**Hand-over note: servo motor with connectors**

The customer makes electric motors and sells them to builders of packaging machines. It wants a three-phase servo motor with two cable connectors, for belt drives and vertical slides. Volume is 10,000 a year, at a works cost of about 450 euros.

**Work**
- 13 N m at standstill without a time limit, 33 N m peak, 2.8 kW at 3,000 rpm.
- Top speed 4,500 rpm. Drives run on 400 to 480 V mains.
- No steps that show in the belt at crawling speed.
- With the power off, the shaft must hold 20 N m. The drive has a 24 V, 1 A output for this.
- The angle within a turn must be known at switch-on. The drive supplies 7 to 12 V and reads sine, cosine and serial data.
- Belt pull is 1,500 N at the middle of the shaft end, with 200 N along the shaft. Bearings must last 15,000 hours at 3,000 rpm without regreasing.

**Fit**
- The machine seats are 140 mm square, flange FF165: pilot 130 j6, four M10 on a 165 mm circle, tightened from the motor's side.
- Shaft end 32 k6, 58 mm long, with a 10 mm key and an M12 centre thread.
- Existing cables have M40 power and M23 feedback plugs. They must be able to leave to the front, side or rear.
- At most 310 mm behind the flange face and 225 mm high, connectors included. At most 15 kg, for one fitter to lift.

**Surroundings**
- 0 to 40 °C, cardboard dust and splashed coolant, IP65. No fan, as it would clog.
- Some motors bolt straight onto oil-filled gearboxes.

**The customer's shop**
It will pay for permanent tooling, but machining hours are short, so no large part should need much cutting. Its ovens stop at 220 °C.

## Design

## What the belt and the still air ask

The belt sets the bearings. Their middles lie 23 and 185.5 mm behind the flange face, and the pull acts 29 mm in front of it. The front bearing takes 1,500 × 214.5 / 162.5 = 1,980 N, the rear one 480 N.

Heat sets the rest. Without a fan, the housing and the machine seat must carry away all losses. At 3,000 rpm, 2.8 kW is only 9 N m, so standstill at 13 N m is the hard case for the copper.

## Getting 13 N m into the length

Inside a 140 mm square, a stator of 126 mm leaves room for a rotor of 84 mm. With a 70 mm stack, 13 N m needs a shear stress of 13 / (π/2 × 0.084² × 0.07) = 17 kPa, reasonable for magnets in still air.

| Choice | Taken | Alternative, and why it loses |
|---|---|---|
| Rotor | surface magnets | An induction rotor gives about 10 kPa without a fan. The stack grows to 117 mm and the motor to about 327 mm, over the 310 allowed |
| Winding | 18 coils, one round each tooth | Distributed coils stand out about 25 mm at each end where these need 10, and use up the length left |
| Housing | extruded | A casting needs draft, 2.7 mm a side over 157 mm at 1°, and more cutting in the bore |
| Located bearing | front | With the rear one located, the shaft end shifts about 0.15 mm as aluminium and steel warm by 80 K |

The rotor has twelve poles, so 3,000 rpm means 300 Hz in the stator. Its sheets are therefore 0.35 mm thick: eddy loss goes with thickness squared, and 0.5 mm would double that part. The rotor's own flux stands nearly still, so 0.5 mm serves there.

Eighteen teeth and twelve poles give 36 cogging steps a turn, 10° each. The rotor's two halves stand 5° apart, so their steps oppose each other. Both halves use the same sheets, one pack turned over.

Each coil has 160 turns of 0.425 mm wire, with six coils in parallel to a phase. I estimate 1.74 N m an ampere cold, and 8.2 A for 13 N m hot. That is 8.2 / 6 / 0.142 = 9.6 A/mm², which is high. At standstill one phase can carry the crest, √2 times as much, or 13.6 A/mm². The winding gives off 3 × 8.2² × 0.6 Ω × 1.4 = 170 W when hot.

## Keeping steel tight in warm aluminium

The stack is 0.16 to 0.31 mm larger than its seat. At 200 °C, within the customer's ovens, the housing grows 0.53 mm and drops over it. With both at 120 °C, the metals' difference takes 0.144 mm, so the loosest pair keeps only 0.016 mm.

The front bearing's seat loosens too. At 80 °C it outgrows the ring by about 0.05 mm, more than its 0.024 mm of tightness. A steel keeper under four M5 therefore clamps the outer ring.

## Shaft, bearings and torque path

A 6207 in front, rated 25.5 kN, would last (25.5 / 1.98)³ million turns, or 11,900 hours. A 6208, at 30.7 kN, gives 20,700; the 200 N along the shaft and the wave washer's 100 N make 0.15 of its radial load, and below about 0.2 they do not shorten this. The 6205 behind slides in its seat against a wave washer, and an O-ring keeps its outer ring from creeping round.

Bending at the 32 mm shoulder is 1,500 × 29 / 3,217 = 14 MPa. Even tripled by the 0.5 mm root radius, this is light for C45, which bears about 250 MPa in reversed bending. The front circlip's groove sees 1,500 × 42.1 / 5,177 = 12 MPa, and even five times that is far below.

Peak torque passes from magnets to sheets through glue: 33 N m at 38.5 mm radius is 860 N over 24 magnets of 600 mm², or 0.06 MPa. A glass band holds the magnets as well. A tongue in each sheet drives the shaft.

The shaft seal's open side faces the flange, so gearbox oil presses its lip shut. The lip runs on a hardened, ground band.

## Holding and measuring

A spring-applied brake needs no current to hold. The bought one is rated 23 N m and opens with 0.79 A at 24 V. It sits between winding and rear shield. Its disc slides on splines wide enough to pass over the 52 mm rear bearing, so the rear end goes on as one unit.

The optical encoder sits on a ground taper in the shaft's tail. A thin spring arm stops its body from turning but lets it follow the shaft's runout.

## Pieces and how they are made

At 10,000 a year, dies pay. On the housing and the castings, machining is kept to seats, joint faces and holes; the shaft is cut all over.

| Piece | Material | Process, and what it asks |
|---|---|---|
| Housing | aluminium 6063-T6 | extruded, sawn, bored: one section throughout, with screw ports |
| Front and rear shields | aluminium A356 | gravity die cast, turned: the 17 mm flange and the socket block are too heavy for pressure casting |
| Lid | aluminium A380 | die cast: 2.5 mm wall |
| Shaft | steel C45 | turned, milled, seal land hardened, seats ground |
| Stator sheets | M270-35A | stamped, stacked, welded in six notches |
| Rotor sheets | M400-50A | stamped, locked into packs by half-sheared pegs |
| Coil formers | PPS-GF40 | moulded; one mould serves both ends |
| Slot liners, wedges | PPSU | die cut; liners creased hot |
| Ring board | FR4 | etched; joins 18 coils into three phases |
| Balancing plates | brass C260 | stamped, bored |
| Bearing keeper | steel S355 | stamped, zinc plated |
| Torque arm | spring steel 301 | stamped |
| Shaft cap; dust caps | TPE; LDPE | moulded |

The cost aim decides for the extruded housing. Its corner hollows come free from the die and leave 12.3 mm from each M10's middle to the nearest face, where a cap screw's head needs 8 mm; a hexagon key turns it.

## Leads and sockets

Phase, thermistor and brake leads pass through a window in the rear shield into the M40 elbow. Silicone holds them in the window, so that the swivel's twist stays in the free length. Eight thin wires run separately from the encoder to the M23 elbow. The earth lead ends under its own screw in the casting.

The power elbow swivels 180° and the feedback elbow 240°.

## Assembly and service

1. Stack and weld the stator, fit formers and liners, wind, solder the ring board, varnish, and shrink into the housing.
2. Slide the rotor packs onto the shaft at 200 °C, tighten the nut, glue and band the magnets, magnetise, balance, then add brake hub and rear bearing.
3. Fit the front bearing and keeper to the shield, then shaft, circlip and seal.
4. Guide the rotor in with a jig and screw on the front shield.
5. Fit the rear shield with its brake, turning the shaft until the splines mesh.
6. Mount the sockets, crimp the power contacts, then fit encoder and lid.

The encoder comes out after the lid. There is no plug between winding and power socket, so removing the rear shield means taking contacts out of their insert and cutting the silicone.

## Check against the brief

| Target | Verdict |
|---|---|
| 13 N m standstill; 2.8 kW | to be tested in a heat run; 9.6 A/mm², and 13.6 in one phase at standstill, is the main risk |
| 33 N m peak | to be tested, with hot magnets and with the loosest stator fit |
| 4,500 rpm | missed on 400 V: at 106 V per 1,000 rpm it stops near 3,800. Reached on 480 V only without load. Before the heat run and release, the coils must drop to 120 turns, of thicker wire: 4.5 × 106 × 120 / 160 = 358 V leaves a tenth of 400 V for load and inverter, to be tested at top speed. The drive must then give a third more current, 8.2 × 160 / 120 = 10.9 A at standstill and 29 A at peak; the customer has still to say whether its drives can |
| Smooth crawl | to be tested |
| Hold 20 N m; 24 V, 1 A | met, 23 N m rated; 0.79 A |
| Angle at switch-on | met by the absolute encoder, which runs on 7 to 12 V and sends sine, cosine and serial data |
| Flange, shaft end, plugs | met in size: pilot 130 j6, four 11 mm holes for M10 on 165 mm; 32 k6 × 58 mm, 10 mm key, M12; M40 and M23 threads. The pin layouts must be compared with the customer's cables |
| 1,500 N, 200 N, 15,000 h | fatigue life met, 20,700 h; grease life to be tested |
| 310 mm long | met: 280, or 282 with its dust cap |
| 225 mm high | met: 203 |
| 15 kg | 13.3 kg estimated, to be weighed |
| 0 to 40 °C | to be tested in the same heat run |
| IP65, gearbox oil | to be tested |
| Cable directions | met, but sideways the two cables leave on opposite sides; at the ends of its sweep the feedback elbow needs the power elbow turned away |
| Ovens at 220 °C | met, 200 °C |
| Little cutting on large parts | met for the housing, whose outside stays as extruded, and for the shields, with 1.2 mm to cut on seats and faces; missed for the shaft, which is turned from bar. Before release, its blank must become a forging close to its steps, at the price of a die |
| 450 euros | not costed: quotes and shop hours must be added up before release; the extruded housing, the shared former mould and the single rotor pack serve it |

The model doesn't yet have the coils of 120 turns in thicker wire or the forged shaft blank.

design.py (build123d, millimetres) builds the pieces and their assembly, and ends with product, the parts list, where each made piece names the folder of its shop programs. Its other words: bodies: what moves as one, the first standing still; joins: how the copies of a body hold; joints: a tree, each at 0 in the pose drawn; after: joints that move first; holds_by: the pair that keeps a setting, or hand, or load; loose: taken away before the rest moves; stops: copies that meet at the end of a range; order: each copy with the way it comes from, and how far; show: about six seconds of the product at work; stands: false if it is held, hung or bolted down; mounted: what a wall, door or bench holds; along: threaded on before the wire is fixed; window: a spring in windows of both bodies; in_place: wound, tied or threaded where it sits; yearly: how many are made in a year; spec: the ratings, loads, sizes and flows of such a product; drives: what moves each axis; tools: tool points with their payload; harnesses: wires and cables with their ends, holds and runs, cut to length; tolerances: datums, sizes and fits that matter, by piece. Part 1 of 3:

FILE: design.py
"""Three-phase permanent-magnet servo motor: 140 mm frame, 13 N m, 12 poles, holding brake, absolute encoder."""
import functools
import math

from build123d import *


def on_circle(d, *angles):
    return [(d / 2 * math.cos(math.radians(a)), d / 2 * math.sin(math.radians(a))) for a in angles]


# ---- Outside: x runs along the shaft, from the flange face
FRAME = 140
AXIS_Z = FRAME / 2
FLANGE_T, FLANGE_CORNER = 17, 12
HOUSING_L, CHAMBER_L, LID_H = 157, 58, 6
HOUSING_END = -FLANGE_T - HOUSING_L
FLAT_W, WAIST_D, WAIST_BLEND, EDGE_R = 92, 137, 6, 1
GROOVE_W, GROOVE_FIRST, GROOVE_PITCH, GROOVES, RIB_EDGE = 3, 30, 6, 3, 0.8
GROOVE_DEPTH = 3.5
PILOT_D, PILOT_H = 130, 3.5  # flange FF165 of IEC 60072-1, j6
MOUNT_PCD, MOUNT_HOLE = 165, 11  # flange FF165, for M10
MOUNTS = on_circle(MOUNT_PCD, 45, 135, 225, 315)

# ---- Shop sizes
STOCK, LID_STOCK = 1.2, 0.5  # on machined faces of gravity and of pressure die castings
DRAFT, POCKET_DRAFT, CAST_BLEND = 1, 3, 1.5
LEAD = 0.5  # lead-in chamfer
RAMP_L, RAMP_H = 1.5, 0.6  # lead-in for seals, bearings and press fits
SPIGOT_PLAY, SLIDE_PLAY, KEY_FIT, BEARING_FIT = 0.08, 0.02, 0.02, 0.01  # keyways P9, bearing journals k5
PITCH = {3: 0.5, 4: 0.7, 5: 0.8, 6: 1, 12: 1.75, 40: 1.5}
TAP_DRILL = {3: 2.5, 4: 3.3, 5: 4.2, 6: 5, 12: 10.2}
CLEAR = {3: 3.4, 4: 4.5, 5: 5.5, 6: 7}  # ISO 273; coarse for M6, as the extruded ports stray 0.3
DRILL_POINT = 140

# ---- Limits of the fits, under and over the nominal size (ISO 286)
SHAFT_LIMITS, PILOT_LIMITS = (0.002, 0.018), (-0.011, 0.014)  # k6, j6
PILOT_POSITION = 0.05  # to the front bearing's seat
FRONT_JOURNAL_LIMITS, REAR_JOURNAL_LIMITS = (0.002, 0.013), (0.002, 0.011)  # k5
FRONT_SEAT_LIMITS, REAR_SEAT_LIMITS = (-0.024, -0.005), (0.01, 0.029)  # M6, G6
STATOR_SEAT_LIMITS = (-0.02, 0.02)  # JS7
STATOR_LIMITS = (-0.02, 0.09)  # a new die blanks near the lower one, and wears toward the upper

# ---- Joints of housing and shields
SCREW_X, SCREW_Y = 60.5, 37
SHIELD_SCREWS = [(SCREW_X, SCREW_Y), (-SCREW_X, SCREW_Y), (-SCREW_X, -SCREW_Y), (SCREW_X, -SCREW_Y)]
PORTS = SHIELD_SCREWS + [(y, x) for x, y in SHIELD_SCREWS]  # extruded screw ports
PORT_THREAD = 16
COUNTERBORE_D, SCREW_GRIP = 11, 8
PIN_D, PIN_L, PIN_OUT = 5, 12, 4  # clocks each shield
PIN_SLOT_W, PIN_SLOT_L, PIN_DEPTH = 5.1, 7, 4.5  # along the radius, so that the spigot alone centres
FRONT_REGISTER, REAR_REGISTER, SPIGOT_L = 123, 127, 8
CORD, GLAND_W, GLAND_DEPTH, GLAND_AT = 2, 2.7, 1.55, 3  # O-rings of the body

# ---- Front shield
DISH_D, DISH_FLOOR = 122, -1.5  # boss and ribs stay behind the shaft's shoulder, clear of a pulley
SEAL_D, SEAL_W, SEAL_FLOOR, SEAL_STOP_D, SEAL_BOSS_D = 62, 7, -10, 56, 72
SEAL_LIP = 0.72  # the sealing edge from the seal's closed back, as a share of its width
FRONT_BORE, FRONT_OD, FRONT_W, FRONT_X = 40, 80, 18, -14  # bearing 6208
FRONT_BACK = FRONT_X - FRONT_W
RELIEF_D, RELIEF = 72, 1
KEEPER_D, KEEPER_T, KEEPER_NIP = 104, 3, 0.2  # the outer ring stands proud of the hub by the nip, so that the keeper clamps it
FRONT_HUB_D, FRONT_HUB_END, FRONT_SPIGOT_ID = 90, FRONT_BACK + KEEPER_NIP, 114
WEB_FRONT, WEB_BACK, WEB_RIB_END, WEB_RIBS, WEB_RIB_W = -8.5, -13, -21, 8, 4
KEEPER_PCD, KEEPER_BOSS_D = 92, 10.5
KEEPER_SCREWS = on_circle(KEEPER_PCD, *[180 / WEB_RIBS + 90 * k for k in range(4)])
BALLS, FRONT_BALL, REAR_BALL, RACE_PLAY, BEARING_EDGE = 9, 12.3, 7.9, 0.03, 0.6

# ---- Rear shield: z runs rearward from the housing, y up
PLATE_T, PAD_FROM = 5, 28
DRUM_D, DRUM_DRAFT = 115.6, 1.5
LID_PCD, EAR_D, EAR_BLEND = 114, 8.6, 3
LID_SCREWS = on_circle(LID_PCD, 45, 135, 225, 315)
LUG_W, LUG_GAP, LUG_L = 6.5, 5.5, 28.5
BLOCK_W, BLOCK_L, BLOCK_EDGE = 76, 47.5, 2
SEAT_Y, SEAT_FROM = 69, 6.5
CHAMBER_D, LID_REGISTER_L = 106, 7
PRY_D, PRY_DEPTH, PRY_LAND = 12, 1.5, 1  # notches for a blade under the lid's rim, outside its seal
PRY_NOTCHES = on_circle(CHAMBER_D + 2 * PRY_LAND + PRY_D, 90, 270)
REAR_SPIGOT_ID = 119
REAR_BORE, REAR_OD, REAR_W, REAR_AT = 25, 52, 15, 4  # bearing 6205
WAVE_OD, WAVE_ID, WAVE_T, WAVE_H = 51.6, 43.5, 0.6, 2.4  # 4.8 high when free, 100 N as fitted
SHIM_ID, SHIM_OD, SHIM_T = 42, 51.9, 0.5  # DIN 988, between wave washer and casting
REAR_FLOOR = REAR_AT + REAR_W + WAVE_H + SHIM_T
CREEP_CORD, CREEP_AT, CREEP_W, CREEP_DEPTH = 1.5, 13.5, 2, 1.28  # a greased O-ring keeps the outer ring from creeping round
REAR_HUB_D, REAR_HUB_L, REAR_HUB_HOLE = 61, 25, 42
BRAKE_PAD_D, WALL_FROM = 90, 1
HUB_RIBS, HUB_RIB_W, HUB_RIB_END = (0, 50, 130), 3, 11
POST_D, ARM_SPAN, ARM_AT = 8, 68, 27
ARM_SCREWS = [(ARM_SPAN / 2, 0), (-ARM_SPAN / 2, 0)]
CLIP_POST, EARTH = on_circle(ARM_SPAN, 50, 130)
LUG_T, LOCK_WASHER_T = 0.8, 0.9  # under the earth screw
POSTS = [*ARM_SCREWS, CLIP_POST, EARTH]
WINDOW_R, WINDOW_ARC, WINDOW_H, WINDOW_L = 53, 56, 10.5, 43  # way of the leads
THREAD_L = {3: 8, 4: 11, 5: 11}  # blind threads in the shields
DRILL_L = {3: 10, 4: 13.5, 5: 13.5}
SEAT_THREAD, SEAT_DRILL = 7.5, 9  # blind, so the seat stays tight

# ---- Lid
LID_D, LID_RIM, DOME_D, DOME_EDGE = 111, 3, 105, 2.5
LID_WALL, LID_SPIGOT_L, LID_SPIGOT_ID, LID_GLAND_AT = 2.5, 6.5, 98, 2

# ---- Stator: 18 tooth coils, six in parallel to a phase, in star
TURNS, WIRE_D, COIL_OHMS, RATED_AMPS = 160, 0.425, 3.6, 8.2
STACK_X, STACK_L, STATOR_SHEET = -50, 70, 0.35  # thin sheet, for the 300 Hz of 3,000 rpm
STATOR_COUNT = round(STACK_L / STATOR_SHEET)
STACK_END, STACK_MID = STACK_X - STACK_L, STACK_X - STACK_L / 2
STATOR_D, STATOR_BORE, SEAT_RUN = 126, 86, 4.5
SHRINK_FIT = 0.2  # the housing goes on at 200 C, and at its loosest still grips at 120 C
SLOTS, TOOTH_W, SLOT_TOP, SLOT_FLOOR, SLOT_MOUTH, SLOT_CORNER, PUNCH_R = 18, 8, 45, 57.5, 3, 0.5, 0.3
SLOT_ANGLE = 360 / SLOTS
NOTCH_D, WELDS = 3, [(3 * k + 1) * SLOT_ANGLE for k in range(SLOTS // 3)]
PEGS, PEG_R, PEG_D, PEG_HOLE, PEG_L, PEG_ANGLE = 6, 59.4, 2, 2.3, 3, 0
LINER_T, LINER_OUT = 0.25, 3.5  # it stands out of both ends of the stack, for creepage
LINER_L = STACK_L + 2 * LINER_OUT
WEDGE_W, WEDGE_T, WEDGE_CORNER = 6.9, 0.8, 1
FORMER_T, FORMER_H, CROWN_W, CROWN_R = 1.5, 10, 7.6, 1.5
CROWN_H = LINER_OUT + CROWN_R
LIP_R, WALL_R = (43.3, 44.8), (57.9, 60.9)
COIL_R, COIL_GAP = (46.1, 56.5), 2  # the winding needle passes between two coils
COIL_PIN_D, COIL_PIN_FIT, COIL_PIN_IN, COIL_PIN_L, WRAP_H = 1, 0.01, 4.5, 10, 1.4  # terminal pins, which grip by a knurl; each wire end is wrapped three times round one
TAIL_R, TAIL_SPAN = 55, 5
COIL_PINS = on_circle(2 * PEG_R, -SLOT_ANGLE / 4, SLOT_ANGLE / 4)
STAND_W, STAND_L, STAND_H = 2.4, 5, 2  # carry the ring board over the wraps
BOARD_AT = FORMER_H + STAND_H
BOARD_OD, BOARD_ID, BOARD_T, PIN_HOLE = 124, 89, 2, 1.3
TERMINAL_R, TERMINAL_ANGLE, TERMINAL_PITCH, TERMINAL_HOLE = 53, 110, 6, 2.15
SENSOR_ANGLE, SENSOR_R, SENSOR_D, SENSOR_L, SENSOR_AT = 130, 51, 3, 8, 6.15
STEM_R, STEM_D, STEM_L, STEM_HOLE = 52.5, 2.6, 10, 4  # the sensor's sleeve, which passes through the ring board

# ---- Rotor
POLES, MAGNET_T, MAGNET_ARC, MAGNET_L, AIR_GAP, BAND_T = 12, 3.5, 26, 34.5, 1, 0.3
SKEW = 180 / math.lcm(SLOTS, POLES)  # between the two halves: half a period of the cogging, which it cancels
ROTOR_D = STATOR_BORE - 2 * AIR_GAP
CORE_D = ROTOR_D - 2 * MAGNET_T
NUB_W, NUB_H = 2.3, 1
ROTOR_SHEET = 0.5
PACK_COUNT = round(STACK_L / 2 / ROTOR_SHEET)
LOCKS, LOCK_D, LOCK_H, LOCK_PCD = 6, 3, 0.25, 66  # half-sheared pegs, by which the die stacks the sheets into packs
INTERLOCKS = on_circle(LOCK_PCD, *[180 / POLES + SKEW / 2 + k * 360 / LOCKS for k in range(LOCKS)])
VENTS, VENT_D, VENT_PCD = 12, 10, 57
CORE_BORE, CORE_FIT = 40, 0.06
TONGUE_W, TONGUE_R, TONGUE_WAY, TONGUE_FLOOR = 5.9, 17.8, 6, 17.5
BALANCE_D, BALANCE_T = 82, 4
NUT_M, NUT_D, NUT_FACE_D, NUT_T, NUT_SLOT = 40, 58, 50, 9, (6, 2.5)  # KM8 of DIN 981
NUT_X = STACK_END - BALANCE_T

# ---- Shaft
SHAFT_D, SHAFT_L = 32, 58  # shaft end of DIN 748, k6
CENTRE_M, CENTRE_THREAD, CENTRE_DRILL = 12, 28, 34  # DIN 332
KEY_W, KEY_H, KEY_L, KEY_SEAT, KEY_X = 10, 8, 45, 5, 29  # DIN 6885 A
NOSE_D, NOSE_L = 38, 3  # the shoulder's face, and behind it the lead-in for the seal's lip
LAND_D = FRONT_BORE - 0.05  # under the seal's lip; the bearing passes without scoring it
TRACK_X, TRACK_W = SEAL_FLOOR + SEAL_LIP * SEAL_W, 5  # the hardened band of that land, centred under the lip
ROOT_R = 0.5  # at each shoulder
FRONT_CLIP_D, FRONT_CLIP_W, FRONT_CLIP_T = 37.5, 1.85, 1.75  # DIN 471
BRAKE_CLIP_D, BRAKE_CLIP_W, BRAKE_CLIP_T = 28.6, 1.6, 1.5  # DIN 471
FRONT_SHIM_OD, FRONT_SHIM_T = 50, 1  # DIN 988, picked by thickness so that inner ring and circlip have no play
COLLAR_D = 48  # between the front bearing and the rotor
UNDERCUT_D, UNDERCUT_W, UNDERCUT_X, THREAD_LEAD = 37.7, 3, NUT_X - 2, 1.2  # DIN 76
HUB_BORE, HUB_D, HUB_X, HUB_L = 30, 42, -136, 20  # brake hub
HUB_KEY_W, HUB_KEY_H, HUB_KEY_L, HUB_KEY_SEAT = 8, 7, 16, 4  # DIN 6885 A
REAR_X = HOUSING_END - REAR_AT
SHAFT_END = REAR_X - REAR_W - 2
TAPER_D, TAPER_L, TAPER, TAPER_MOUTH = 9.25, 9.5, 0.1, 11  # encoder taper 1:10, behind a 60 degree centre
TAPER_PILOT, TAPER_DEPTH, TAIL_THREAD, TAIL_DRILL = 8.3, 11, 22, 25

# ---- Brake: z runs forward from the rear shield
BRAKE_D, BRAKE_HOLE, BRAKE_BODY_L, BRAKE_GAP, ARMATURE_T, DISC_T, DISC_D, END_PLATE_T = 96, 54, 22, 0.15, 5, 6, 80, 4
BRAKE_PCD, BRAKE_THREAD, SLEEVE_PCD, SLEEVE_D = 80, 6.5, 88, 6
BRAKE_REGISTER, BRAKE_SPIGOT, BRAKE_RECESS = 58, 2, 2.3
BRAKE_COIL_D, BRAKE_COIL_L, BRAKE_LEADS_AT = (69, 87), 14, 18  # the inner pole is wide, as the armature's bore leaves part of it bare
SPLINES, SPLINE_ROOT, SPLINE_TIP, SPLINE_L, SPLINE_PLAY = 28, 54, 58, 14, 0.05  # wide enough for the disc to pass over the rear bearing
BRAKE_SCREWS = on_circle(BRAKE_PCD, 30, 150, 270)

# ---- Encoder and torque arm: z runs rearward from the encoder's face
ARM_T, ARM_HOLE, ARM_HUB_D, ARM_D, ARM_EAR, ARM_SLIT, ARM_CORNER = 0.4, 19, 32, 56, 8, 1.5, 0.6
LINK_W, LINK_L, LINK_SPAN, LINK_FROM, LINK_ROOT = 1.2, 16, 36.4, -3, 5
ENCODER_X = HOUSING_END - ARM_AT - ARM_T
ENCODER_D, ENCODER_BODY_L, ENCODER_L, ENCODER_PCD, ENCODER_THREAD, ENCODER_BOSS = 42, 18, 28, 26, 7, 1
ENCODER_SHAFT_D, ENCODER_SHAFT_L, ENCODER_BEARING, ENCODER_DISC_AT, ENCODER_BOARD_T = 10, 18.7, (10, 19, 5), 14.5, 1.6
ENCODER_SCREWS = on_circle(ENCODER_PCD, 90, 210, 330)
ENCODER_PLUG_R, ENCODER_PLUG_AT = 18.5, 21.9
CABLE_CLIP_W, CABLE_CLIP_T, CABLE_CLIP_TURN = 9, 1, 20
SIGNAL_LOOP = (2.4, 8)  # of the cable clip: bore, distance from the screw

# ---- Elbow sockets: the origin is on the seat, the mouth points to -x.
# Rows of a head: x, width, bottom, top, fullness above and below the barrel's axis (2 is round)
SEAT_Z = AXIS_Z + SEAT_Y
POWER_X, POWER_Y, POWER_AXIS, POWER_SWIVEL = -201, 16.5, 42.5, (-180, 0)
POWER_FLANGE, POWER_FLANGE_T, POWER_HOLES = 40, 4, 32
POWER_COLLAR_D, POWER_COLLAR_H, POWER_NECK_D = 42, 23, 30
POWER_HEAD = [(-43, 38.5, 23.25, 61.75, 2, 2), (-34, 38.5, 23.25, 61.75, 2.05, 2), (-25, 37.5, 23.25, 62.3, 2.5, 2), (-16, 34.5, 23.5, 64, 4.5, 2),
              (-7, 32.5, 24, 66.5, 7, 2), (2, 31, 24, 68, 8, 2), (9, 30, 24, 68, 8, 2), (17, 29, 24, 68, 8, 2)]
POWER_TOP, POWER_BOSS_D = 62.8, 7.4
POWER_THREAD, POWER_SHOULDER, POWER_MOUTH = 40, -52, -79  # M40 x 1.5
POWER_COVER_SCREWS = [(-26, 15.6, 47), (-26, -15.6, 47), (17.3, 0, 59.5)]
POWER_SEAM = [(-42, 45), (-20, 45), (-12, 57.5)]  # x, z of the joint under the head's cover, painted over
POWER_HATCH = (-12, 60)  # the room under that cover: front, top
POWER_MARK = (-42.5, 3)  # the wedge on the barrel that shows where the key is: tip, width
POWER_WAY, POWER_SPIGOT, POWER_BORE, POWER_INSERT = 22, 27, 28, (34, -44, -60)
POWER_PINS = {"U": (-9, 0, 3.6), "V": (0, -9, 3.6), "W": (9, 0, 3.6), "PE": (0, 9, 3.6),
              "T1": (-7.5, 7.5, 2), "T2": (7.5, 7.5, 2), "B1": (-7.5, -7.5, 2), "B2": (7.5, -7.5, 2)}
SIGNAL_X, SIGNAL_Y, SIGNAL_AXIS, SIGNAL_SWIVEL = -199, -22.5, 26.5, (-27, 213)
SIGNAL_FLANGE, SIGNAL_FLANGE_T, SIGNAL_HOLES = 28, 4, 22.6
SIGNAL_COLLAR_D, SIGNAL_COLLAR_H, SIGNAL_NECK_D, SIGNAL_BACK_D = 22, 9.5, 23, 27.5
SIGNAL_HEAD = [(-24.5, 25.4, 13.8, 39.2, 2, 2), (-19, 25.4, 10.5, 40.2, 3.2, 2.8), (-13, 25.2, 10, 41, 4.4, 4), (-6, 25, 10, 41.5, 5.2, 5),
               (1, 25, 10, 41.5, 5.5, 5.5), (8, 25, 10, 41.5, 5.5, 5.5), (15, 25, 10, 41.5, 5.5, 5.5)]
SIGNAL_TOP, SIGNAL_BEVEL, SIGNAL_CHEEK = 40.3, 1.5, 11.7
SIGNAL_SEAM = [(-23.5, 37.5)]
SIGNAL_HATCH = (-12, 38.5)
CATCH_ANGLES, CATCH_W, CATCH_NOTCH = (-66, -22, 22, 66), 2.6, 4.5
SIGNAL_THREAD, SIGNAL_SHOULDER, SIGNAL_MOUTH = 23, -24.5, -43  # M23 x 1
SIGNAL_WAY, SIGNAL_SPIGOT, SIGNAL_BORE, SIGNAL_INSERT = 14, 17, 17, (19.5, -22, -32)
SIGNAL_PINS = {str(k + 1): (6 * math.cos(k * math.pi / 4), 6 * math.sin(k * math.pi / 4), 1) for k in range(8)} | {"9": (-2, 0, 1), "10": (2, 0, 1)}
BEAD_AT, BEAD_W, BEAD_H = 3, 2, 0.5  # keeps each insert in its barrel, and each pin in its insert
HEAD_GRIP, HEAD_THREAD, HEAD_SCREW_L = 2, 6.8, 8
SOCKET_CORD, SOCKET_GLAND, POWER_RING, SIGNAL_RING = 1.5, (2.1, 1.15), 32, 19

# ---- Transport caps
CAP_L, CAP_NOSE, CAP_X, CAP_DRAFT, CAP_TAPER = 76, 10, 1, 0.5, 6
CAP_WALL, CAP_GRIP = 1.2, 0.3
POWER_LIP, SIGNAL_LIP = (43.5, 1.5), (28, 2.5)
DUST_WALL, DUST_SKIRT, DUST_GRIP, DUST_RIBS = 1.5, 1, 0.4, 6


# ---------------------------------------------------------------- sketches and tools that pieces share
def slope(degrees):
    return math.tan(math.radians(degrees))


def outline(points, plane=Plane.XY):
    """A closed outline through (u, v) or (u, v, corner radius)."""
    with BuildSketch() as sketch:
        with BuildLine():
            Polyline(*[p[:2] for p in points], close=True)
        make_face()
        for u, v, radius in [p for p in points if len(p) == 3]:
            fillet(sketch.vertices().sort_by_distance((u, v, 0))[0], radius)
    face = sketch.face()
    return plane * (face if face.normal_at().Z > 0 else -face)


def half_section(points):
    """The (r, z) section of a round piece."""
    return outline(points, Plane.XZ)


def ring_section(inner, outer, low, high, edge=0):
    """The section of a ring between two diameters, with broken edges."""
    with BuildSketch(Plane.XZ) as sketch:
        with Locations(((inner + outer) / 4, (low + high) / 2)):
            Rectangle((outer - inner) / 2, abs(high - low))
        if edge:
            chamfer(sketch.vertices(), edge)
    return sketch.sketch


def arc(radius, middle, span):
    return Edge.make_circle(radius, start_angle=middle - span / 2, end_angle=middle + span / 2)


def drilled(d, depth, thread=0, thread_l=0):
    """A blind hole down from z = 0 with its drill point; a thread is drawn at its major diameter."""
    mouth = [(thread / 2, 0), (thread / 2, -thread_l), (d / 2, -thread_l)] if thread else [(d / 2, 0)]
    with BuildPart() as hole:
        revolve(half_section([(0, 0), *mouth, (d / 2, -depth), (0, -depth - d / 2 / slope(DRILL_POINT / 2))]), Axis.Z)
    return hole.part


def tapped(m):
    return drilled(TAP_DRILL[m], DRILL_L[m], m, THREAD_L[m])


def pin_slot(x, y):
    """Along the radius through a spring pin's place."""
    with BuildSketch() as sketch:
        with Locations((x, y)):
            SlotOverall(PIN_SLOT_L, PIN_SLOT_W, rotation=math.degrees(math.atan2(y, x)))
    return sketch.sketch


def frame_outline():
    """Four flats, with the corners hollowed for the mounting screws."""
    with BuildSketch() as sketch:
        Rectangle(FRAME, FLAT_W)
        Rectangle(FLAT_W, FRAME)
        Circle(WAIST_D / 2)
        fillet([v for v in sketch.vertices() if abs(math.hypot(v.X, v.Y) - WAIST_D / 2) < 0.01], WAIST_BLEND)
        fillet([v for v in sketch.vertices() if max(abs(v.X), abs(v.Y)) > FRAME / 2 - 0.01], EDGE_R)
    return sketch.sketch


def eared_outline(d, ear):
    """A circle with four ears for the lid's screws."""
    with BuildSketch() as sketch:
        Circle(d / 2)
        with Locations(*LID_SCREWS):
            Circle(ear / 2)
        fillet([v for v in sketch.vertices() if abs(math.hypot(v.X, v.Y) - d / 2) < 0.01 and abs(v.Y) > 1], EAR_BLEND)
    return sketch.sketch


# ---------------------------------------------------------------- housing
def housing_outline():
    with BuildSketch() as sketch:
        add(frame_outline())
        with PolarLocations(FRAME / 2, 4):
            with Locations(*[(0, side * (GROOVE_FIRST + k * GROOVE_PITCH)) for side in (-1, 1) for k in range(GROOVES)]):
                SlotOverall(2 * GROOVE_DEPTH, GROOVE_W, mode=Mode.SUBTRACT)
        fillet([v for v in sketch.vertices() if max(abs(v.X), abs(v.Y)) > FRAME / 2 - 0.01 and min(abs(v.X), abs(v.Y)) < FLAT_W / 2 - 2 * EDGE_R], RIB_EDGE)
    return sketch.sketch


STATOR_STEP = -STACK_X - FLANGE_T
STATOR_BACK = STATOR_STEP + STACK_L
HOUSING_BORE = [(REAR_REGISTER / 2 + RAMP_H, HOUSING_L), (REAR_REGISTER / 2, HOUSING_L - RAMP_L), (REAR_REGISTER / 2, STATOR_BACK + SEAT_RUN + RAMP_L),
                (STATOR_D / 2, STATOR_BACK + SEAT_RUN), (STATOR_D / 2, STATOR_STEP), (FRONT_REGISTER / 2, STATOR_STEP),
                (FRONT_REGISTER / 2, RAMP_L), (FRONT_REGISTER / 2 + RAMP_H, 0)]


def make_housing():
    """Extruded profile as machined; z runs rearward from its front face."""
    with BuildPart() as housing:
        extrude(housing_outline(), HOUSING_L)
        revolve(half_section([(0, HOUSING_L), *HOUSING_BORE, (0, 0)]), Axis.Z, mode=Mode.SUBTRACT)
        with BuildSketch():
            with Locations(*PORTS):
                Circle(TAP_DRILL[6] / 2)
        extrude(amount=HOUSING_L, mode=Mode.SUBTRACT)
        with BuildSketch(Plane.XY, Plane.XY.offset(HOUSING_L - PORT_THREAD)):
            with Locations(*SHIELD_SCREWS):
                Circle(6 / 2)
        extrude(amount=PORT_THREAD, mode=Mode.SUBTRACT)
    return housing.part


# ---------------------------------------------------------------- front shield
def web_pockets(inner, outer, mouth, floor, corner, bosses=()):
    """The cored pockets between the ribs of one side."""
    with BuildPart() as pockets:
        with BuildSketch(Plane.XY.offset(mouth)) as ring:
            Circle(outer / 2)
            Circle(inner / 2, mode=Mode.SUBTRACT)
            with PolarLocations(0, WEB_RIBS // 2, 180 / WEB_RIBS, 180):
                Rectangle(FRAME, WEB_RIB_W, mode=Mode.SUBTRACT)
            for place in bosses:
                with Locations(place):
                    Circle(KEEPER_BOSS_D / 2 + 1.3, mode=Mode.SUBTRACT)
            fillet([v for v in ring.vertices() if all(abs(v.Y - y) > 0.01 for _, y in [(0, 0), *bosses])], corner)
        extrude(amount=floor - mouth, taper=POCKET_DRAFT)
        fillet(pockets.edges().filter_by_position(Axis.Z, floor - 0.01, floor + 0.01), corner / 2)
    return pockets.part


@functools.cache
def front_shield_casting():
    """As cast; z = 0 is the finished flange face."""
    back, tip = -FLANGE_T - STOCK, -FLANGE_T - SPIGOT_L - STOCK
    pilot, spigot = PILOT_D / 2 + STOCK, FRONT_REGISTER / 2 + STOCK
    with BuildPart() as casting:
        with BuildSketch(Plane.XY.offset(back)):
            RectangleRounded(FRAME, FRAME, FLANGE_CORNER)
        extrude(amount=FLANGE_T + 2 * STOCK, taper=DRAFT)
        # pilot rim and the dish inside it
        revolve(half_section([(0, 0), (pilot + 1.1, 0), (pilot + 1.1, STOCK), (pilot + 0.2, STOCK, 0.8), (pilot, PILOT_H + STOCK), (0, PILOT_H + STOCK)]), Axis.Z)
        revolve(half_section([(0, DISH_FLOOR), (DISH_D / 2, DISH_FLOOR, 0.8), (DISH_D / 2 + 0.5, PILOT_H + 2), (0, PILOT_H + 2)]), Axis.Z, mode=Mode.SUBTRACT)
        # spigot and bearing hub
        revolve(half_section([(0, -FLANGE_T), (spigot + 2, -FLANGE_T), (spigot + 2, back), (spigot + 0.25, back, 0.8), (spigot, tip),
                              (FRONT_SPIGOT_ID / 2 + 0.4, tip), (FRONT_SPIGOT_ID / 2, WEB_RIB_END, 0.8),
                              (FRONT_HUB_D / 2 + 0.5, WEB_RIB_END, 0.8), (FRONT_HUB_D / 2 - 0.2, FRONT_HUB_END - STOCK), (0, FRONT_HUB_END - STOCK)]), Axis.Z)
        # bosses for the keeper's screws
        for x, y in KEEPER_SCREWS:
            r = KEEPER_BOSS_D / 2
            boss = [(0, WEB_RIB_END), (r + 1.2, WEB_RIB_END), (r + 0.5, WEB_RIB_END - 0.3, 0.8), (r, FRONT_HUB_END - STOCK), (0, FRONT_HUB_END - STOCK)]
            revolve(Pos(x, y) * half_section(boss), Axis((x, y, 0), (0, 0, 1)))
        # cored seats of seal and bearing
        seal, stop, seat = SEAL_D / 2 - STOCK, SEAL_STOP_D / 2 - STOCK, FRONT_OD / 2 - STOCK
        revolve(half_section([(0, 0), (seal, 0), (seal - 0.4, SEAL_FLOOR + STOCK, 0.8), (stop, SEAL_FLOOR + STOCK), (stop - 0.4, FRONT_X - STOCK),
                              (seat - 0.85, FRONT_X - STOCK, 0.8), (seat, FRONT_HUB_END - STOCK), (0, FRONT_HUB_END - STOCK)]), Axis.Z, mode=Mode.SUBTRACT)
        # ribbed web, cored from both sides
        add(web_pockets(SEAL_BOSS_D, DISH_D - 2, DISH_FLOOR, WEB_FRONT, 3), mode=Mode.SUBTRACT)
        add(web_pockets(FRONT_HUB_D + 3, FRONT_SPIGOT_ID - 2, WEB_RIB_END, WEB_BACK, 1.6, KEEPER_SCREWS), mode=Mode.SUBTRACT)
    return casting.part


FRONT_SPIGOT_R = (FRONT_REGISTER - SPIGOT_PLAY) / 2
PILOT_CUT = [(PILOT_D / 2 - LEAD, PILOT_H), (PILOT_D / 2, PILOT_H - LEAD), (PILOT_D / 2, 0)]
FRONT_SPIGOT_CUT = [(FRONT_SPIGOT_R - LEAD, -FLANGE_T - SPIGOT_L), (FRONT_SPIGOT_R, -FLANGE_T - SPIGOT_L + LEAD), (FRONT_SPIGOT_R, -FLANGE_T)]
SEAL_SEAT = [(SEAL_D / 2 + RAMP_H, DISH_FLOOR), (SEAL_D / 2, DISH_FLOOR - RAMP_L), (SEAL_D / 2, SEAL_FLOOR), (SEAL_STOP_D / 2, SEAL_FLOOR)]
FRONT_SEAT_R = (FRONT_OD - BEARING_FIT) / 2  # M6
FRONT_SEAT = [(FRONT_SEAT_R + RAMP_H, FRONT_HUB_END), (FRONT_SEAT_R, FRONT_HUB_END + RAMP_L), (FRONT_SEAT_R, FRONT_X), (RELIEF_D / 2, FRONT_X),
              (RELIEF_D / 2 - RELIEF, FRONT_X + RELIEF), (SEAL_STOP_D / 2, FRONT_X + RELIEF)]


def make_front_shield():
    with BuildPart() as shield:
        add(front_shield_casting())
        # turned: flange face and pilot, housing face and spigot, hub, seats, groove
        revolve(half_section([(0, PILOT_H), *PILOT_CUT, (FRAME, 0), (FRAME, PILOT_H + 2), (0, PILOT_H + 2)]), Axis.Z, mode=Mode.SUBTRACT)
        between = (KEEPER_D + FRONT_SPIGOT_ID) / 4
        revolve(half_section([(0, FRONT_HUB_END), (between, FRONT_HUB_END), (between, -FLANGE_T - SPIGOT_L), *FRONT_SPIGOT_CUT, (FRAME, -FLANGE_T),
                              (FRAME, FRONT_HUB_END - 2), (0, FRONT_HUB_END - 2)]), Axis.Z, mode=Mode.SUBTRACT)
        revolve(half_section([(0, 0), *SEAL_SEAT, *FRONT_SEAT[::-1], (0, FRONT_HUB_END)]), Axis.Z, mode=Mode.SUBTRACT)
        revolve(ring_section(FRONT_REGISTER - 2 * GLAND_DEPTH, FRAME, -FLANGE_T - GLAND_AT - GLAND_W, -FLANGE_T - GLAND_AT), Axis.Z, mode=Mode.SUBTRACT)
        # drilled and milled
        with Locations(*MOUNTS):
            Hole(MOUNT_HOLE / 2, FLANGE_T)
        with Locations(*SHIELD_SCREWS):
            CounterBoreHole(CLEAR[6] / 2, COUNTERBORE_D / 2, FLANGE_T - SCREW_GRIP, FLANGE_T)
        extrude(Plane.XY.offset(-FLANGE_T) * pin_slot(SCREW_Y, -SCREW_X), PIN_DEPTH, mode=Mode.SUBTRACT)
        with Locations(*[Location((*p, FRONT_HUB_END), (180, 0, 0)) for p in KEEPER_SCREWS]):
            add(tapped(5), mode=Mode.SUBTRACT)
    return shield.part


def make_bearing_keeper():
    """Clamps the front bearing's outer ring, which then neither shifts nor creeps in its warm seat."""
    with BuildPart() as keeper:
        with BuildSketch():
            Circle(KEEPER_D / 2)
            Circle(RELIEF_D / 2, mode=Mode.SUBTRACT)
        extrude(amount=KEEPER_T)
        with Locations(*KEEPER_SCREWS):
            Hole(CLEAR[5] / 2)
    return keeper.part


# ---------------------------------------------------------------- rear shield and lid
# Each socket on the shield: x, z, cored bore, screw square, screw size
SOCKET_SEATS = [(-POWER_Y, HOUSING_END - POWER_X, POWER_BORE, POWER_HOLES, 4), (-SIGNAL_Y, HOUSING_END - SIGNAL_X, SIGNAL_BORE, SIGNAL_HOLES, 3)]


def square(size):
    return [(a * size / 2, b * size / 2) for a, b in ((1, 1), (-1, 1), (-1, -1), (1, -1))]


def chamber_room():
    """The encoder chamber as cored, round the bearing hub."""
    mouth, top = CHAMBER_D / 2 - STOCK, CHAMBER_L + STOCK
    with BuildPart() as room:
        revolve(half_section([(0, top), (mouth, top), (mouth - 1, HUB_RIB_END, 1), (REAR_HUB_D / 2 + 0.6, HUB_RIB_END, 1),
                              (REAR_HUB_D / 2, REAR_HUB_L, 1.5), (0, REAR_HUB_L)]), Axis.Z)
    return room.part


def socket_cores(above=2):
    """The two ways from the socket seat down into the chamber."""
    with BuildPart() as cores:
        for x, z, d, _, _ in SOCKET_SEATS:
            with BuildSketch(Plane((x, SEAT_Y + above, z), z_dir=(0, -1, 0))):
                Circle(d / 2 + above * slope(2))
            extrude(amount=above + 28, taper=2)
    return cores.part


def lead_window():
    """The room under both sockets, open to the winding."""
    with BuildPart() as window:
        with BuildSketch(Plane.XY.offset(-STOCK)):
            SlotArc(arc(WINDOW_R, 90, WINDOW_ARC), WINDOW_H)
        extrude(amount=WINDOW_L, taper=1.5)
        fillet(window.edges().group_by(Axis.Z)[-1], 1.5)
    return window.part


def hub_pockets():
    """The pockets between the ribs that tie the bearing hub to the drum."""
    with BuildPart() as pockets:
        with BuildSketch(Plane.XY.offset(HUB_RIB_END)) as ring:
            Circle(CHAMBER_D / 2 - 3.4)
            Circle(REAR_HUB_D / 2 + 1.7, mode=Mode.SUBTRACT)
            with Locations(*[Rot(0, 0, a) for a in HUB_RIBS]):
                Rectangle(FRAME, HUB_RIB_W, mode=Mode.SUBTRACT)
            with Locations(*POSTS):
                Circle(POST_D / 2 + 1.5, mode=Mode.SUBTRACT)
            fillet(ring.vertices(), 2)
        extrude(amount=PLATE_T - HUB_RIB_END, taper=POCKET_DRAFT)
        fillet(pockets.edges().group_by(Axis.Z)[0], 1)
    return pockets.part


@functools.cache
def rear_shield_casting():
    """As cast; z = 0 is the finished face on the housing."""
    parting, tip, spigot = Plane.XY.offset(-STOCK), -SPIGOT_L - STOCK, REAR_REGISTER / 2 + STOCK
    with BuildPart() as casting:
        # drum with four screw ribs
        extrude(parting * eared_outline(DRUM_D, EAR_D + 2 * CHAMBER_L * slope(DRUM_DRAFT)), CHAMBER_L + 2 * STOCK, taper=DRUM_DRAFT)
        # block for the sockets
        with BuildSketch(parting):
            RectangleRounded(BLOCK_W, FRAME / 2, BLOCK_EDGE + 1.5, align=(Align.CENTER, Align.MIN))
        block = extrude(amount=BLOCK_L + STOCK, taper=DRAFT, mode=Mode.PRIVATE)
        add(block.fillet(BLOCK_EDGE, block.edges().group_by(Axis.Z)[-1]))
        # a pair of lugs on each side and underneath
        with BuildSketch(parting):
            with PolarLocations(FRAME / 2, 3, 180, 270):
                with GridLocations(0, LUG_W + LUG_GAP, 1, 2):
                    Rectangle(16, LUG_W, align=(Align.MAX, Align.CENTER))
        lugs = extrude(amount=LUG_L + STOCK, taper=DRAFT, mode=Mode.PRIVATE)
        add([lug.fillet(EDGE_R, lug.edges().group_by(Axis.Z)[-1]) for lug in lugs.solids()])
        fillet(casting.edges().filter_by(lambda edge: edge.is_interior), CAST_BLEND)
        # plate, thinner between the screw pads and the lugs
        with BuildPart():
            extrude(parting * frame_outline(), SCREW_GRIP + STOCK, taper=DRAFT)
            near = LUG_GAP / 2 + LUG_W - 1
            for turn in (90, 180, 270):
                for side in (-1, 1):
                    recess = [(side * near, SCREW_GRIP + 1), (side * near, PLATE_T), (side * PAD_FROM, PLATE_T, 1.5), (side * (PAD_FROM + 1), SCREW_GRIP + 1)]
                    extrude(outline(recess, Plane.XZ.rotated((0, 0, turn))), -FRAME, mode=Mode.SUBTRACT)
        # stock on the socket seat
        with BuildSketch(Plane((0, SEAT_Y - 1, (SEAT_FROM + BLOCK_L - 1) / 2), x_dir=(1, 0, 0), z_dir=(0, 1, 0))):
            RectangleRounded(BLOCK_W - 5, BLOCK_L - SEAT_FROM - 2, BLOCK_EDGE)
        extrude(amount=1 + STOCK, taper=POCKET_DRAFT)
        # spigot, and the wall inside it with the brake's pad
        revolve(half_section([(0, 0), (spigot + 2, 0), (spigot + 2, -STOCK), (spigot + 0.25, -STOCK, 0.8), (spigot, tip), (0, tip)]), Axis.Z)
        seat, hole = REAR_OD / 2 - STOCK, REAR_HUB_HOLE / 2 - STOCK
        revolve(half_section([(0, tip), (REAR_SPIGOT_ID / 2 + 0.3, tip), (REAR_SPIGOT_ID / 2 - 0.3, WALL_FROM, 0.8), (BRAKE_PAD_D / 2 + 1, WALL_FROM, 1),
                              (BRAKE_PAD_D / 2, -STOCK), (seat, -STOCK), (seat - 0.8, REAR_FLOOR - STOCK, 0.8), (hole, REAR_FLOOR - STOCK),
                              (hole - 0.4, REAR_HUB_L), (0, REAR_HUB_L)]), Axis.Z, mode=Mode.SUBTRACT)
        add(chamber_room(), mode=Mode.SUBTRACT)
        add(hub_pockets(), mode=Mode.SUBTRACT)
        # posts for the torque arm, the earth screw and the cable clip
        for x, y in POSTS:
            post = [(0, HUB_RIB_END), (POST_D / 2 + 1.4, HUB_RIB_END), (POST_D / 2 + 0.7, HUB_RIB_END + 0.3, 0.8), (POST_D / 2, ARM_AT + STOCK), (0, ARM_AT + STOCK)]
            revolve(Pos(x, y) * half_section(post), Axis((x, y, 0), (0, 0, 1)))
        add(socket_cores(), mode=Mode.SUBTRACT)
        add(lead_window(), mode=Mode.SUBTRACT)
    return casting.part


REAR_SPIGOT_R = (REAR_REGISTER - SPIGOT_PLAY) / 2
REAR_SPIGOT_CUT = [(REAR_SPIGOT_R - LEAD, -SPIGOT_L), (REAR_SPIGOT_R, -SPIGOT_L + LEAD), (REAR_SPIGOT_R, 0)]
REAR_SEAT_R = (REAR_OD + SLIDE_PLAY) / 2  # G6: the bearing slides as the motor warms
BRAKE_SEAT = [(BRAKE_REGISTER / 2 + LEAD, 0), (BRAKE_REGISTER / 2, LEAD), (BRAKE_REGISTER / 2, BRAKE_RECESS)]
REAR_SEAT = [(REAR_SEAT_R + LEAD, BRAKE_RECESS), (REAR_SEAT_R, BRAKE_RECESS + 2 * LEAD), (REAR_SEAT_R, REAR_FLOOR), (REAR_HUB_HOLE / 2, REAR_FLOOR), (REAR_HUB_HOLE / 2, REAR_HUB_L + 1)]
LID_SEAT = [(CHAMBER_D / 2 + RAMP_H, CHAMBER_L), (CHAMBER_D / 2, CHAMBER_L - RAMP_L), (CHAMBER_D / 2, CHAMBER_L - LID_REGISTER_L), (CHAMBER_D / 2 - 2, CHAMBER_L - LID_REGISTER_L - 2)]


def make_rear_shield():
    with BuildPart() as shield:
        add(rear_shield_casting())
        # turned: housing face and spigot, brake pad, bearing seat, lid seat
        revolve(half_section([(0, -SPIGOT_L), *REAR_SPIGOT_CUT, (FRAME, 0), (FRAME, -SPIGOT_L - 2), (0, -SPIGOT_L - 2)]), Axis.Z, mode=Mode.SUBTRACT)
        revolve(ring_section(REAR_REGISTER - 2 * GLAND_DEPTH, FRAME, -GLAND_AT - GLAND_W, -GLAND_AT), Axis.Z, mode=Mode.SUBTRACT)
        revolve(half_section([(0, -2), (BRAKE_D / 2, -2), (BRAKE_D / 2, 0), *BRAKE_SEAT, *REAR_SEAT, (0, REAR_HUB_L + 1)]), Axis.Z, mode=Mode.SUBTRACT)
        revolve(ring_section(0, REAR_OD + 2 * CREEP_DEPTH, CREEP_AT, CREEP_AT + CREEP_W), Axis.Z, mode=Mode.SUBTRACT)
        revolve(half_section([(0, CHAMBER_L + 2), (FRAME, CHAMBER_L + 2), (FRAME, CHAMBER_L), *LID_SEAT, (0, LID_SEAT[-1][1])]), Axis.Z, mode=Mode.SUBTRACT)
        # milled: the pin's slot, socket seat, posts and pry notches
        extrude(pin_slot(-SCREW_Y, -SCREW_X), PIN_DEPTH, mode=Mode.SUBTRACT)
        with Locations((0, SEAT_Y, SEAT_FROM)):
            Box(FRAME, 5, CHAMBER_L, align=(Align.CENTER, Align.MIN, Align.MIN), mode=Mode.SUBTRACT)
        with Locations(*[(*p, ARM_AT) for p in POSTS]):
            Cylinder(POST_D / 2 + 1, 2, align=(Align.CENTER, Align.CENTER, Align.MIN), mode=Mode.SUBTRACT)
        with Locations(*[(*p, CHAMBER_L) for p in PRY_NOTCHES]):
            Hole(PRY_D / 2, PRY_DEPTH)
        # drilled and tapped
        with Locations(*SHIELD_SCREWS):
            Hole(CLEAR[6] / 2, SCREW_GRIP)
        with Locations(*[(*p, PLATE_T) for p in BRAKE_SCREWS]):
            Hole(CLEAR[5] / 2, PLATE_T + 1)
        with Locations(*[(*p, CHAMBER_L) for p in LID_SCREWS], (*EARTH, ARM_AT), (*CLIP_POST, ARM_AT)):
            add(tapped(4), mode=Mode.SUBTRACT)
        with Locations(*[(*p, ARM_AT) for p in ARM_SCREWS]):
            add(tapped(3), mode=Mode.SUBTRACT)
        for x, z, _, holes, m in SOCKET_SEATS:
            with Locations(*[Location((x + u, SEAT_Y, z + v), (-90, 0, 0)) for u, v in square(holes)]):
                add(drilled(TAP_DRILL[m], SEAT_DRILL, m, SEAT_THREAD), mode=Mode.SUBTRACT)
    return shield.part


def lid_casting():
    """As cast; z = 0 is the finished face on the rear shield."""
    spigot, tip = CHAMBER_D / 2 + LID_STOCK, -LID_SPIGOT_L - LID_STOCK
    with BuildPart() as casting:
        extrude(Plane.XY.offset(-LID_STOCK) * eared_outline(LID_D, EAR_D), LID_RIM + LID_STOCK, taper=2)
        revolve(half_section([(0, LID_RIM), (DOME_D / 2, LID_RIM), (DOME_D / 2 - 0.5, LID_H, DOME_EDGE), (0, LID_H)]), Axis.Z)
        revolve(half_section([(0, -LID_STOCK), (spigot + 0.2, -LID_STOCK), (spigot - 0.1, tip), (0, tip)]), Axis.Z)
        revolve(half_section([(0, tip), (LID_SPIGOT_ID / 2 + 0.3, tip), (LID_SPIGOT_ID / 2 - 0.3, LID_H - LID_WALL, 1.5), (0, LID_H - LID_WALL)]), Axis.Z, mode=Mode.SUBTRACT)
    return casting.part


LID_SPIGOT_R = (CHAMBER_D - SPIGOT_PLAY) / 2
LID_SPIGOT_CUT = [(LID_SPIGOT_R - LEAD, -LID_SPIGOT_L), (LID_SPIGOT_R, -LID_SPIGOT_L + LEAD), (LID_SPIGOT_R, 0)]


def make_lid():
    with BuildPart() as lid:
        add(lid_casting())
        revolve(half_section([(0, -LID_SPIGOT_L), *LID_SPIGOT_CUT, (FRAME, 0), (FRAME, -LID_SPIGOT_L - 1), (0, -LID_SPIGOT_L - 1)]), Axis.Z, mode=Mode.SUBTRACT)
        revolve(ring_section(CHAMBER_D - 2 * GLAND_DEPTH, FRAME, -LID_GLAND_AT - GLAND_W, -LID_GLAND_AT), Axis.Z, mode=Mode.SUBTRACT)
        with Locations(*LID_SCREWS):
            Hole(CLEAR[4] / 2, LID_H)
    return lid.part


# ---------------------------------------------------------------- stator
def slot_half_width(u):
    """Between parallel teeth, at u from the axis along the slot's middle."""
    return u * slope(SLOT_ANGLE / 2) - TOOTH_W / 2 / math.cos(math.radians(SLOT_ANGLE / 2))


SLOT_SIDE = [(STATOR_BORE / 2 - 1, SLOT_MOUTH / 2, PUNCH_R), (SLOT_TOP, SLOT_MOUTH / 2, PUNCH_R), (SLOT_TOP, slot_half_width(SLOT_TOP), PUNCH_R),
             (SLOT_FLOOR, slot_half_width(SLOT_FLOOR), SLOT_CORNER)]
SLOT = [(u, -v, r) for u, v, r in SLOT_SIDE] + SLOT_SIDE[::-1]


def make_stator_lamination():
    with BuildPart() as sheet:
        with BuildSketch():
            Circle((STATOR_D + SHRINK_FIT) / 2)
            Circle(STATOR_BORE / 2, mode=Mode.SUBTRACT)
            with PolarLocations(0, SLOTS, SLOT_ANGLE / 2):
                add(outline(SLOT), mode=Mode.SUBTRACT)
            with Locations(*on_circle(STATOR_D, *WELDS)):  # for the weld seams
                Circle(NOTCH_D / 2, mode=Mode.SUBTRACT)
            with PolarLocations(PEG_R, PEGS, PEG_ANGLE):  # for the stacking pins, then the formers' pegs
                Circle(PEG_HOLE / 2, mode=Mode.SUBTRACT)
        extrude(amount=STATOR_SHEET)
    return sheet.part


def crown_cores():
    """The hollows under the former's crowns."""
    with BuildPart() as cores:
        with BuildSketch():
            with PolarLocations((LIP_R[1] + WALL_R[0]) / 2, SLOTS):
                RectangleRounded(WALL_R[0] - LIP_R[1] - 0.6, CROWN_W - 2 * FORMER_T, 1)
        extrude(amount=CROWN_H - FORMER_T, taper=POCKET_DRAFT)
    return cores.part


def make_coil_former():
    """Insulates one end of the stack (z = 0) and keeps the end turns between a lip and a wall; the rear one carries the terminal pins."""
    lean = (FORMER_H - FORMER_T) * slope(DRAFT)
    with BuildPart() as former:
        revolve(half_section([(LIP_R[0], 0), (WALL_R[1], 0), (WALL_R[1] - lean, FORMER_H), (WALL_R[0] + lean, FORMER_H), (WALL_R[0], FORMER_T),
                              (LIP_R[1], FORMER_T), (LIP_R[1] - lean, FORMER_H), (LIP_R[0] + lean, FORMER_H)]), Axis.Z)
        # a rounded crown on each tooth lifts the wire over the liners' ends
        foot, top = CROWN_W / 2, CROWN_W / 2 - CROWN_H * slope(DRAFT)
        crown = [(-foot, 0), (foot, 0), (top, CROWN_H, CROWN_R), (-top, CROWN_H, CROWN_R)]
        extrude([outline(crown, Plane.YZ.rotated((0, 0, k * SLOT_ANGLE)).offset(LIP_R[0] + 0.5)) for k in range(SLOTS)], WALL_R[0] - LIP_R[0])
        add(crown_cores(), mode=Mode.SUBTRACT)
        with BuildSketch():
            with PolarLocations(0, SLOTS, SLOT_ANGLE / 2):
                add(outline(SLOT))
        extrude(amount=FORMER_T, mode=Mode.SUBTRACT)
        # gaps in the lip for the winding needle
        gap = [(-SLOT_MOUTH / 2 - 0.3, FORMER_T), (SLOT_MOUTH / 2 + 0.3, FORMER_T), (SLOT_MOUTH / 2 + 0.8, FORMER_H), (-SLOT_MOUTH / 2 - 0.8, FORMER_H)]
        extrude([outline(gap, Plane.YZ.rotated((0, 0, (k + 0.5) * SLOT_ANGLE)).offset(LIP_R[0] - 1)) for k in range(SLOTS)], 3, mode=Mode.SUBTRACT)
        # holes for the terminal pins, and stands for the ring board
        with Locations((0, 0, FORMER_H)):
            with PolarLocations(0, SLOTS):
                with Locations(*COIL_PINS):
                    Hole((COIL_PIN_D - COIL_PIN_FIT) / 2, COIL_PIN_IN)
        with BuildSketch(Plane.XY.offset(FORMER_H)):
            with PolarLocations(PEG_R, PEGS, PEG_ANGLE):
                RectangleRounded(STAND_W, STAND_L, 0.5)
        extrude(amount=STAND_H, taper=DRAFT)
        # pegs into the stack, and through the ring board, which they find before the pins do
        for plane, length in ((Plane.XY, -PEG_L), (Plane.XY.offset(BOARD_AT), BOARD_T + PEG_L)):
            with BuildSketch(plane):
                with PolarLocations(PEG_R, PEGS, PEG_ANGLE):
                    Circle(PEG_D / 2)
            extrude(amount=length)
        ends = former.edges().group_by(Axis.Z)
        chamfer(ends[0] + ends[-1], 0.3)
    return former.part


def make_terminal_pin():
    with BuildPart() as pin:
        Cylinder(COIL_PIN_D / 2, COIL_PIN_L, align=(Align.CENTER, Align.CENTER, Align.MIN))
        chamfer(pin.edges().filter_by(GeomType.CIRCLE), 0.25)
    return pin.part

def make_slot_liner():
    """Film folded to the slot, with a lip under each tooth tip for the wedge to lap; the origin is the middle of the slot's floor, and the legs point to -x."""
    def face(inset):
        floor, top, flank = SLOT_FLOOR - inset, SLOT_TOP + inset, inset / math.cos(math.radians(SLOT_ANGLE / 2))
        return [(u - SLOT_FLOOR, slot_half_width(u) - flank, SLOT_CORNER - inset) for u in (floor, top)] + [(top - SLOT_FLOOR, COIL_GAP / 2)]

    side = face(0) + face(LINER_T)[::-1]
    with BuildPart() as liner:
        extrude(outline(side + [(p[0], -p[1], *p[2:]) for p in side[::-1]]), LINER_L / 2, both=True)
    return liner.part


def make_slot_wedge():
    with BuildPart() as wedge:
        with BuildSketch():
            RectangleRounded(LINER_L, WEDGE_W, WEDGE_CORNER)
        extrude(amount=WEDGE_T)
    return wedge.part


def make_coil():
    """One tooth's winding, about the middle of the stack; each tail is wrapped round a terminal pin."""
    window_w, window_l, bend = TOOTH_W + 2 * LINER_T, STACK_L + 2 * CROWN_H, CROWN_R
    with BuildPart() as coil:
        for r in COIL_R:
            build = r * slope(SLOT_ANGLE / 2) - COIL_GAP / 2 - window_w / 2
            with BuildSketch(Plane.YZ.offset(r)):
                RectangleRounded(window_w + 2 * build, window_l + 2 * build, bend + build)
        loft(ruled=True)
        with BuildSketch(Plane.YZ):
            RectangleRounded(window_w, window_l, bend)
        extrude(amount=STATOR_D / 2, mode=Mode.SUBTRACT)
        wall_top = Plane.XY.offset(STACK_L / 2 + FORMER_H)
        for side, pin in zip((-1, 1), COIL_PINS):
            start = (TAIL_R, side * TAIL_SPAN / 2)
            with BuildSketch(wall_top):
                with Locations(start):
                    Circle(WIRE_D / 2)
            extrude(amount=-WRAP_H)
            with BuildSketch(wall_top):
                SlotCenterPoint([(a + b) / 2 for a, b in zip(start, pin)], pin, WIRE_D)
            extrude(amount=WIRE_D)
            with Locations(wall_top.location * Pos(*pin)):
                Cylinder(COIL_PIN_D / 2 + WIRE_D, WRAP_H, align=(Align.CENTER, Align.CENTER, Align.MIN))
                Hole(COIL_PIN_D / 2, WRAP_H)
    return coil.part


def make_thermistor():
    """Sensor along x between two end turns. Its double sleeve, reinforced insulation, runs on round both leads through the ring board."""
    with BuildPart() as sensor:
        Cylinder(SENSOR_D / 2, SENSOR_L, rotation=(0, 90, 0))
        fillet(sensor.edges().filter_by(GeomType.CIRCLE), 1)
        with BuildSketch():
            with Locations((STEM_R - SENSOR_R, 0)):
                Circle(STEM_D / 2)
        extrude(amount=STEM_L)
    return sensor.part


def make_ring_board():
    with BuildPart() as board:
        with BuildSketch():
            Circle(BOARD_OD / 2)
            Circle(BOARD_ID / 2, mode=Mode.SUBTRACT)
            with PolarLocations(PEG_R, PEGS, PEG_ANGLE):
                Circle(PEG_HOLE / 2, mode=Mode.SUBTRACT)
            with PolarLocations(0, SLOTS):
                with Locations(*COIL_PINS):
                    Circle(PIN_HOLE / 2, mode=Mode.SUBTRACT)
            with PolarLocations(TERMINAL_R, 1, TERMINAL_ANGLE):
                with GridLocations(0, TERMINAL_PITCH, 1, 3):
                    Circle(TERMINAL_HOLE / 2, mode=Mode.SUBTRACT)
            with PolarLocations(STEM_R, 1, SENSOR_ANGLE):
                Circle(STEM_HOLE / 2, mode=Mode.SUBTRACT)
        extrude(amount=BOARD_T)
    return board.part


# ---------------------------------------------------------------- rotor
FRONT_JOURNAL_R, REAR_JOURNAL_R = (FRONT_BORE + BEARING_FIT) / 2, (REAR_BORE + BEARING_FIT) / 2
END_SEAT_R = (SHAFT_D + sum(SHAFT_LIMITS) / 2) / 2
CORE_SEAT_R, HUB_SEAT_R = (CORE_BORE + CORE_FIT) / 2, (HUB_BORE - SLIDE_PLAY) / 2
FRONT_GROOVE = FRONT_X + FRONT_SHIM_T + FRONT_CLIP_T - FRONT_CLIP_W
SHAFT_FRONT = [(END_SEAT_R - 1, SHAFT_L), (END_SEAT_R, SHAFT_L - 1), (END_SEAT_R, 0, ROOT_R), (NOSE_D / 2, 0), (LAND_D / 2, -NOSE_L),
               (LAND_D / 2, FRONT_GROOVE + FRONT_CLIP_W - 0.2), (FRONT_JOURNAL_R, FRONT_GROOVE + 0.2),
               (FRONT_JOURNAL_R, FRONT_BACK, ROOT_R), (COLLAR_D / 2, FRONT_BACK)]
SHAFT_REAR = [(REAR_JOURNAL_R - RAMP_H, SHAFT_END), (REAR_JOURNAL_R, SHAFT_END + RAMP_L), (REAR_JOURNAL_R, REAR_X, ROOT_R), (HUB_SEAT_R - LEAD, REAR_X),
              (HUB_SEAT_R, REAR_X + LEAD), (HUB_SEAT_R, HUB_X, ROOT_R), (NUT_M / 2 - THREAD_LEAD, HUB_X), (NUT_M / 2, HUB_X + THREAD_LEAD), (NUT_M / 2, NUT_X),
              (CORE_SEAT_R, STACK_END - 2), (CORE_SEAT_R, STACK_X + BALANCE_T, ROOT_R), (COLLAR_D / 2, STACK_X + BALANCE_T)]
# Grooves for both circlips and the thread's undercut: diameter, rear flank, width
SHAFT_GROOVES = [(FRONT_CLIP_D, FRONT_GROOVE, FRONT_CLIP_W), (BRAKE_CLIP_D, HUB_X - HUB_L - BRAKE_CLIP_W, BRAKE_CLIP_W), (UNDERCUT_D, UNDERCUT_X, UNDERCUT_W)]
# Keyways for the shaft end, the brake and the laminations' tongues: width, length, floor from the axis, middle
KEYWAYS = [(KEY_W - KEY_FIT, KEY_L, SHAFT_D / 2 - KEY_SEAT, KEY_X), (HUB_KEY_W - KEY_FIT, HUB_KEY_L, HUB_BORE / 2 - HUB_KEY_SEAT, HUB_X - HUB_L / 2),
           (TONGUE_WAY, STACK_X - HUB_X + TONGUE_WAY, TONGUE_FLOOR, (STACK_X + HUB_X) / 2)]


def make_shaft():
    """z = 0 is the shoulder of the shaft end, level with the flange face."""
    with BuildPart() as shaft:
        revolve(half_section([(0, SHAFT_L), *SHAFT_FRONT, *SHAFT_REAR[::-1], (0, SHAFT_END)]), Axis.Z)
        for d, z, width in SHAFT_GROOVES:
            revolve(ring_section(d, COLLAR_D, z, z + width), Axis.Z, mode=Mode.SUBTRACT)
        for width, length, floor, z in KEYWAYS:
            with BuildSketch(Plane.YZ.offset(floor)):
                with Locations((0, z)):
                    SlotOverall(length, width, rotation=90)
            extrude(amount=KEY_H, mode=Mode.SUBTRACT)
        # centre thread with its 60 degree centre
        with Locations((0, 0, SHAFT_L)):
            add(drilled(TAP_DRILL[CENTRE_M], CENTRE_DRILL, CENTRE_M, CENTRE_THREAD), mode=Mode.SUBTRACT)
        revolve(half_section([(0, SHAFT_L), (CENTRE_M / 2 + 1, SHAFT_L), (0, SHAFT_L - (CENTRE_M / 2 + 1) / slope(30))]), Axis.Z, mode=Mode.SUBTRACT)
        # taper and thread for the encoder, and the rear centre
        with Locations(Location((0, 0, SHAFT_END), (180, 0, 0))):
            add(drilled(TAPER_PILOT, TAPER_DEPTH), mode=Mode.SUBTRACT)
            add(drilled(TAP_DRILL[4], TAIL_DRILL, 4, TAIL_THREAD), mode=Mode.SUBTRACT)
        with Locations((0, 0, SHAFT_END)):
            Cone(TAPER_D / 2, (TAPER_D - TAPER * TAPER_L) / 2, TAPER_L, align=(Align.CENTER, Align.CENTER, Align.MIN), mode=Mode.SUBTRACT)
        revolve(half_section([(0, SHAFT_END), (TAPER_MOUTH / 2, SHAFT_END), (0, SHAFT_END + TAPER_MOUTH / 2 / slope(30))]), Axis.Z, mode=Mode.SUBTRACT)
    return shaft.part


def rotor_outline():
    """Round, with a nub between each two magnets."""
    with BuildSketch() as sketch:
        Circle(CORE_D / 2)
        with PolarLocations(CORE_D / 2, POLES, 180 / POLES + SKEW / 2):
            RectangleRounded(2 * NUB_H, NUB_W, PUNCH_R)
    return sketch.sketch


def rotor_bore():
    with BuildSketch() as sketch:
        Circle(CORE_BORE / 2)
        with Locations((TONGUE_R, 0)):
            RectangleRounded(TONGUE_W, TONGUE_W, PUNCH_R, align=(Align.MIN, Align.CENTER), mode=Mode.SUBTRACT)
    return sketch.sketch


def rotor_sheet():
    """The poles stand half the skew off the tongue, so the rear pack is the same as the front one, turned over."""
    with BuildPart() as sheet:
        extrude(rotor_outline(), ROTOR_SHEET)
        extrude(rotor_bore(), ROTOR_SHEET, both=True, mode=Mode.SUBTRACT)
        with PolarLocations(VENT_PCD / 2, VENTS, SKEW / 2):
            Hole(VENT_D / 2)
    return sheet.part
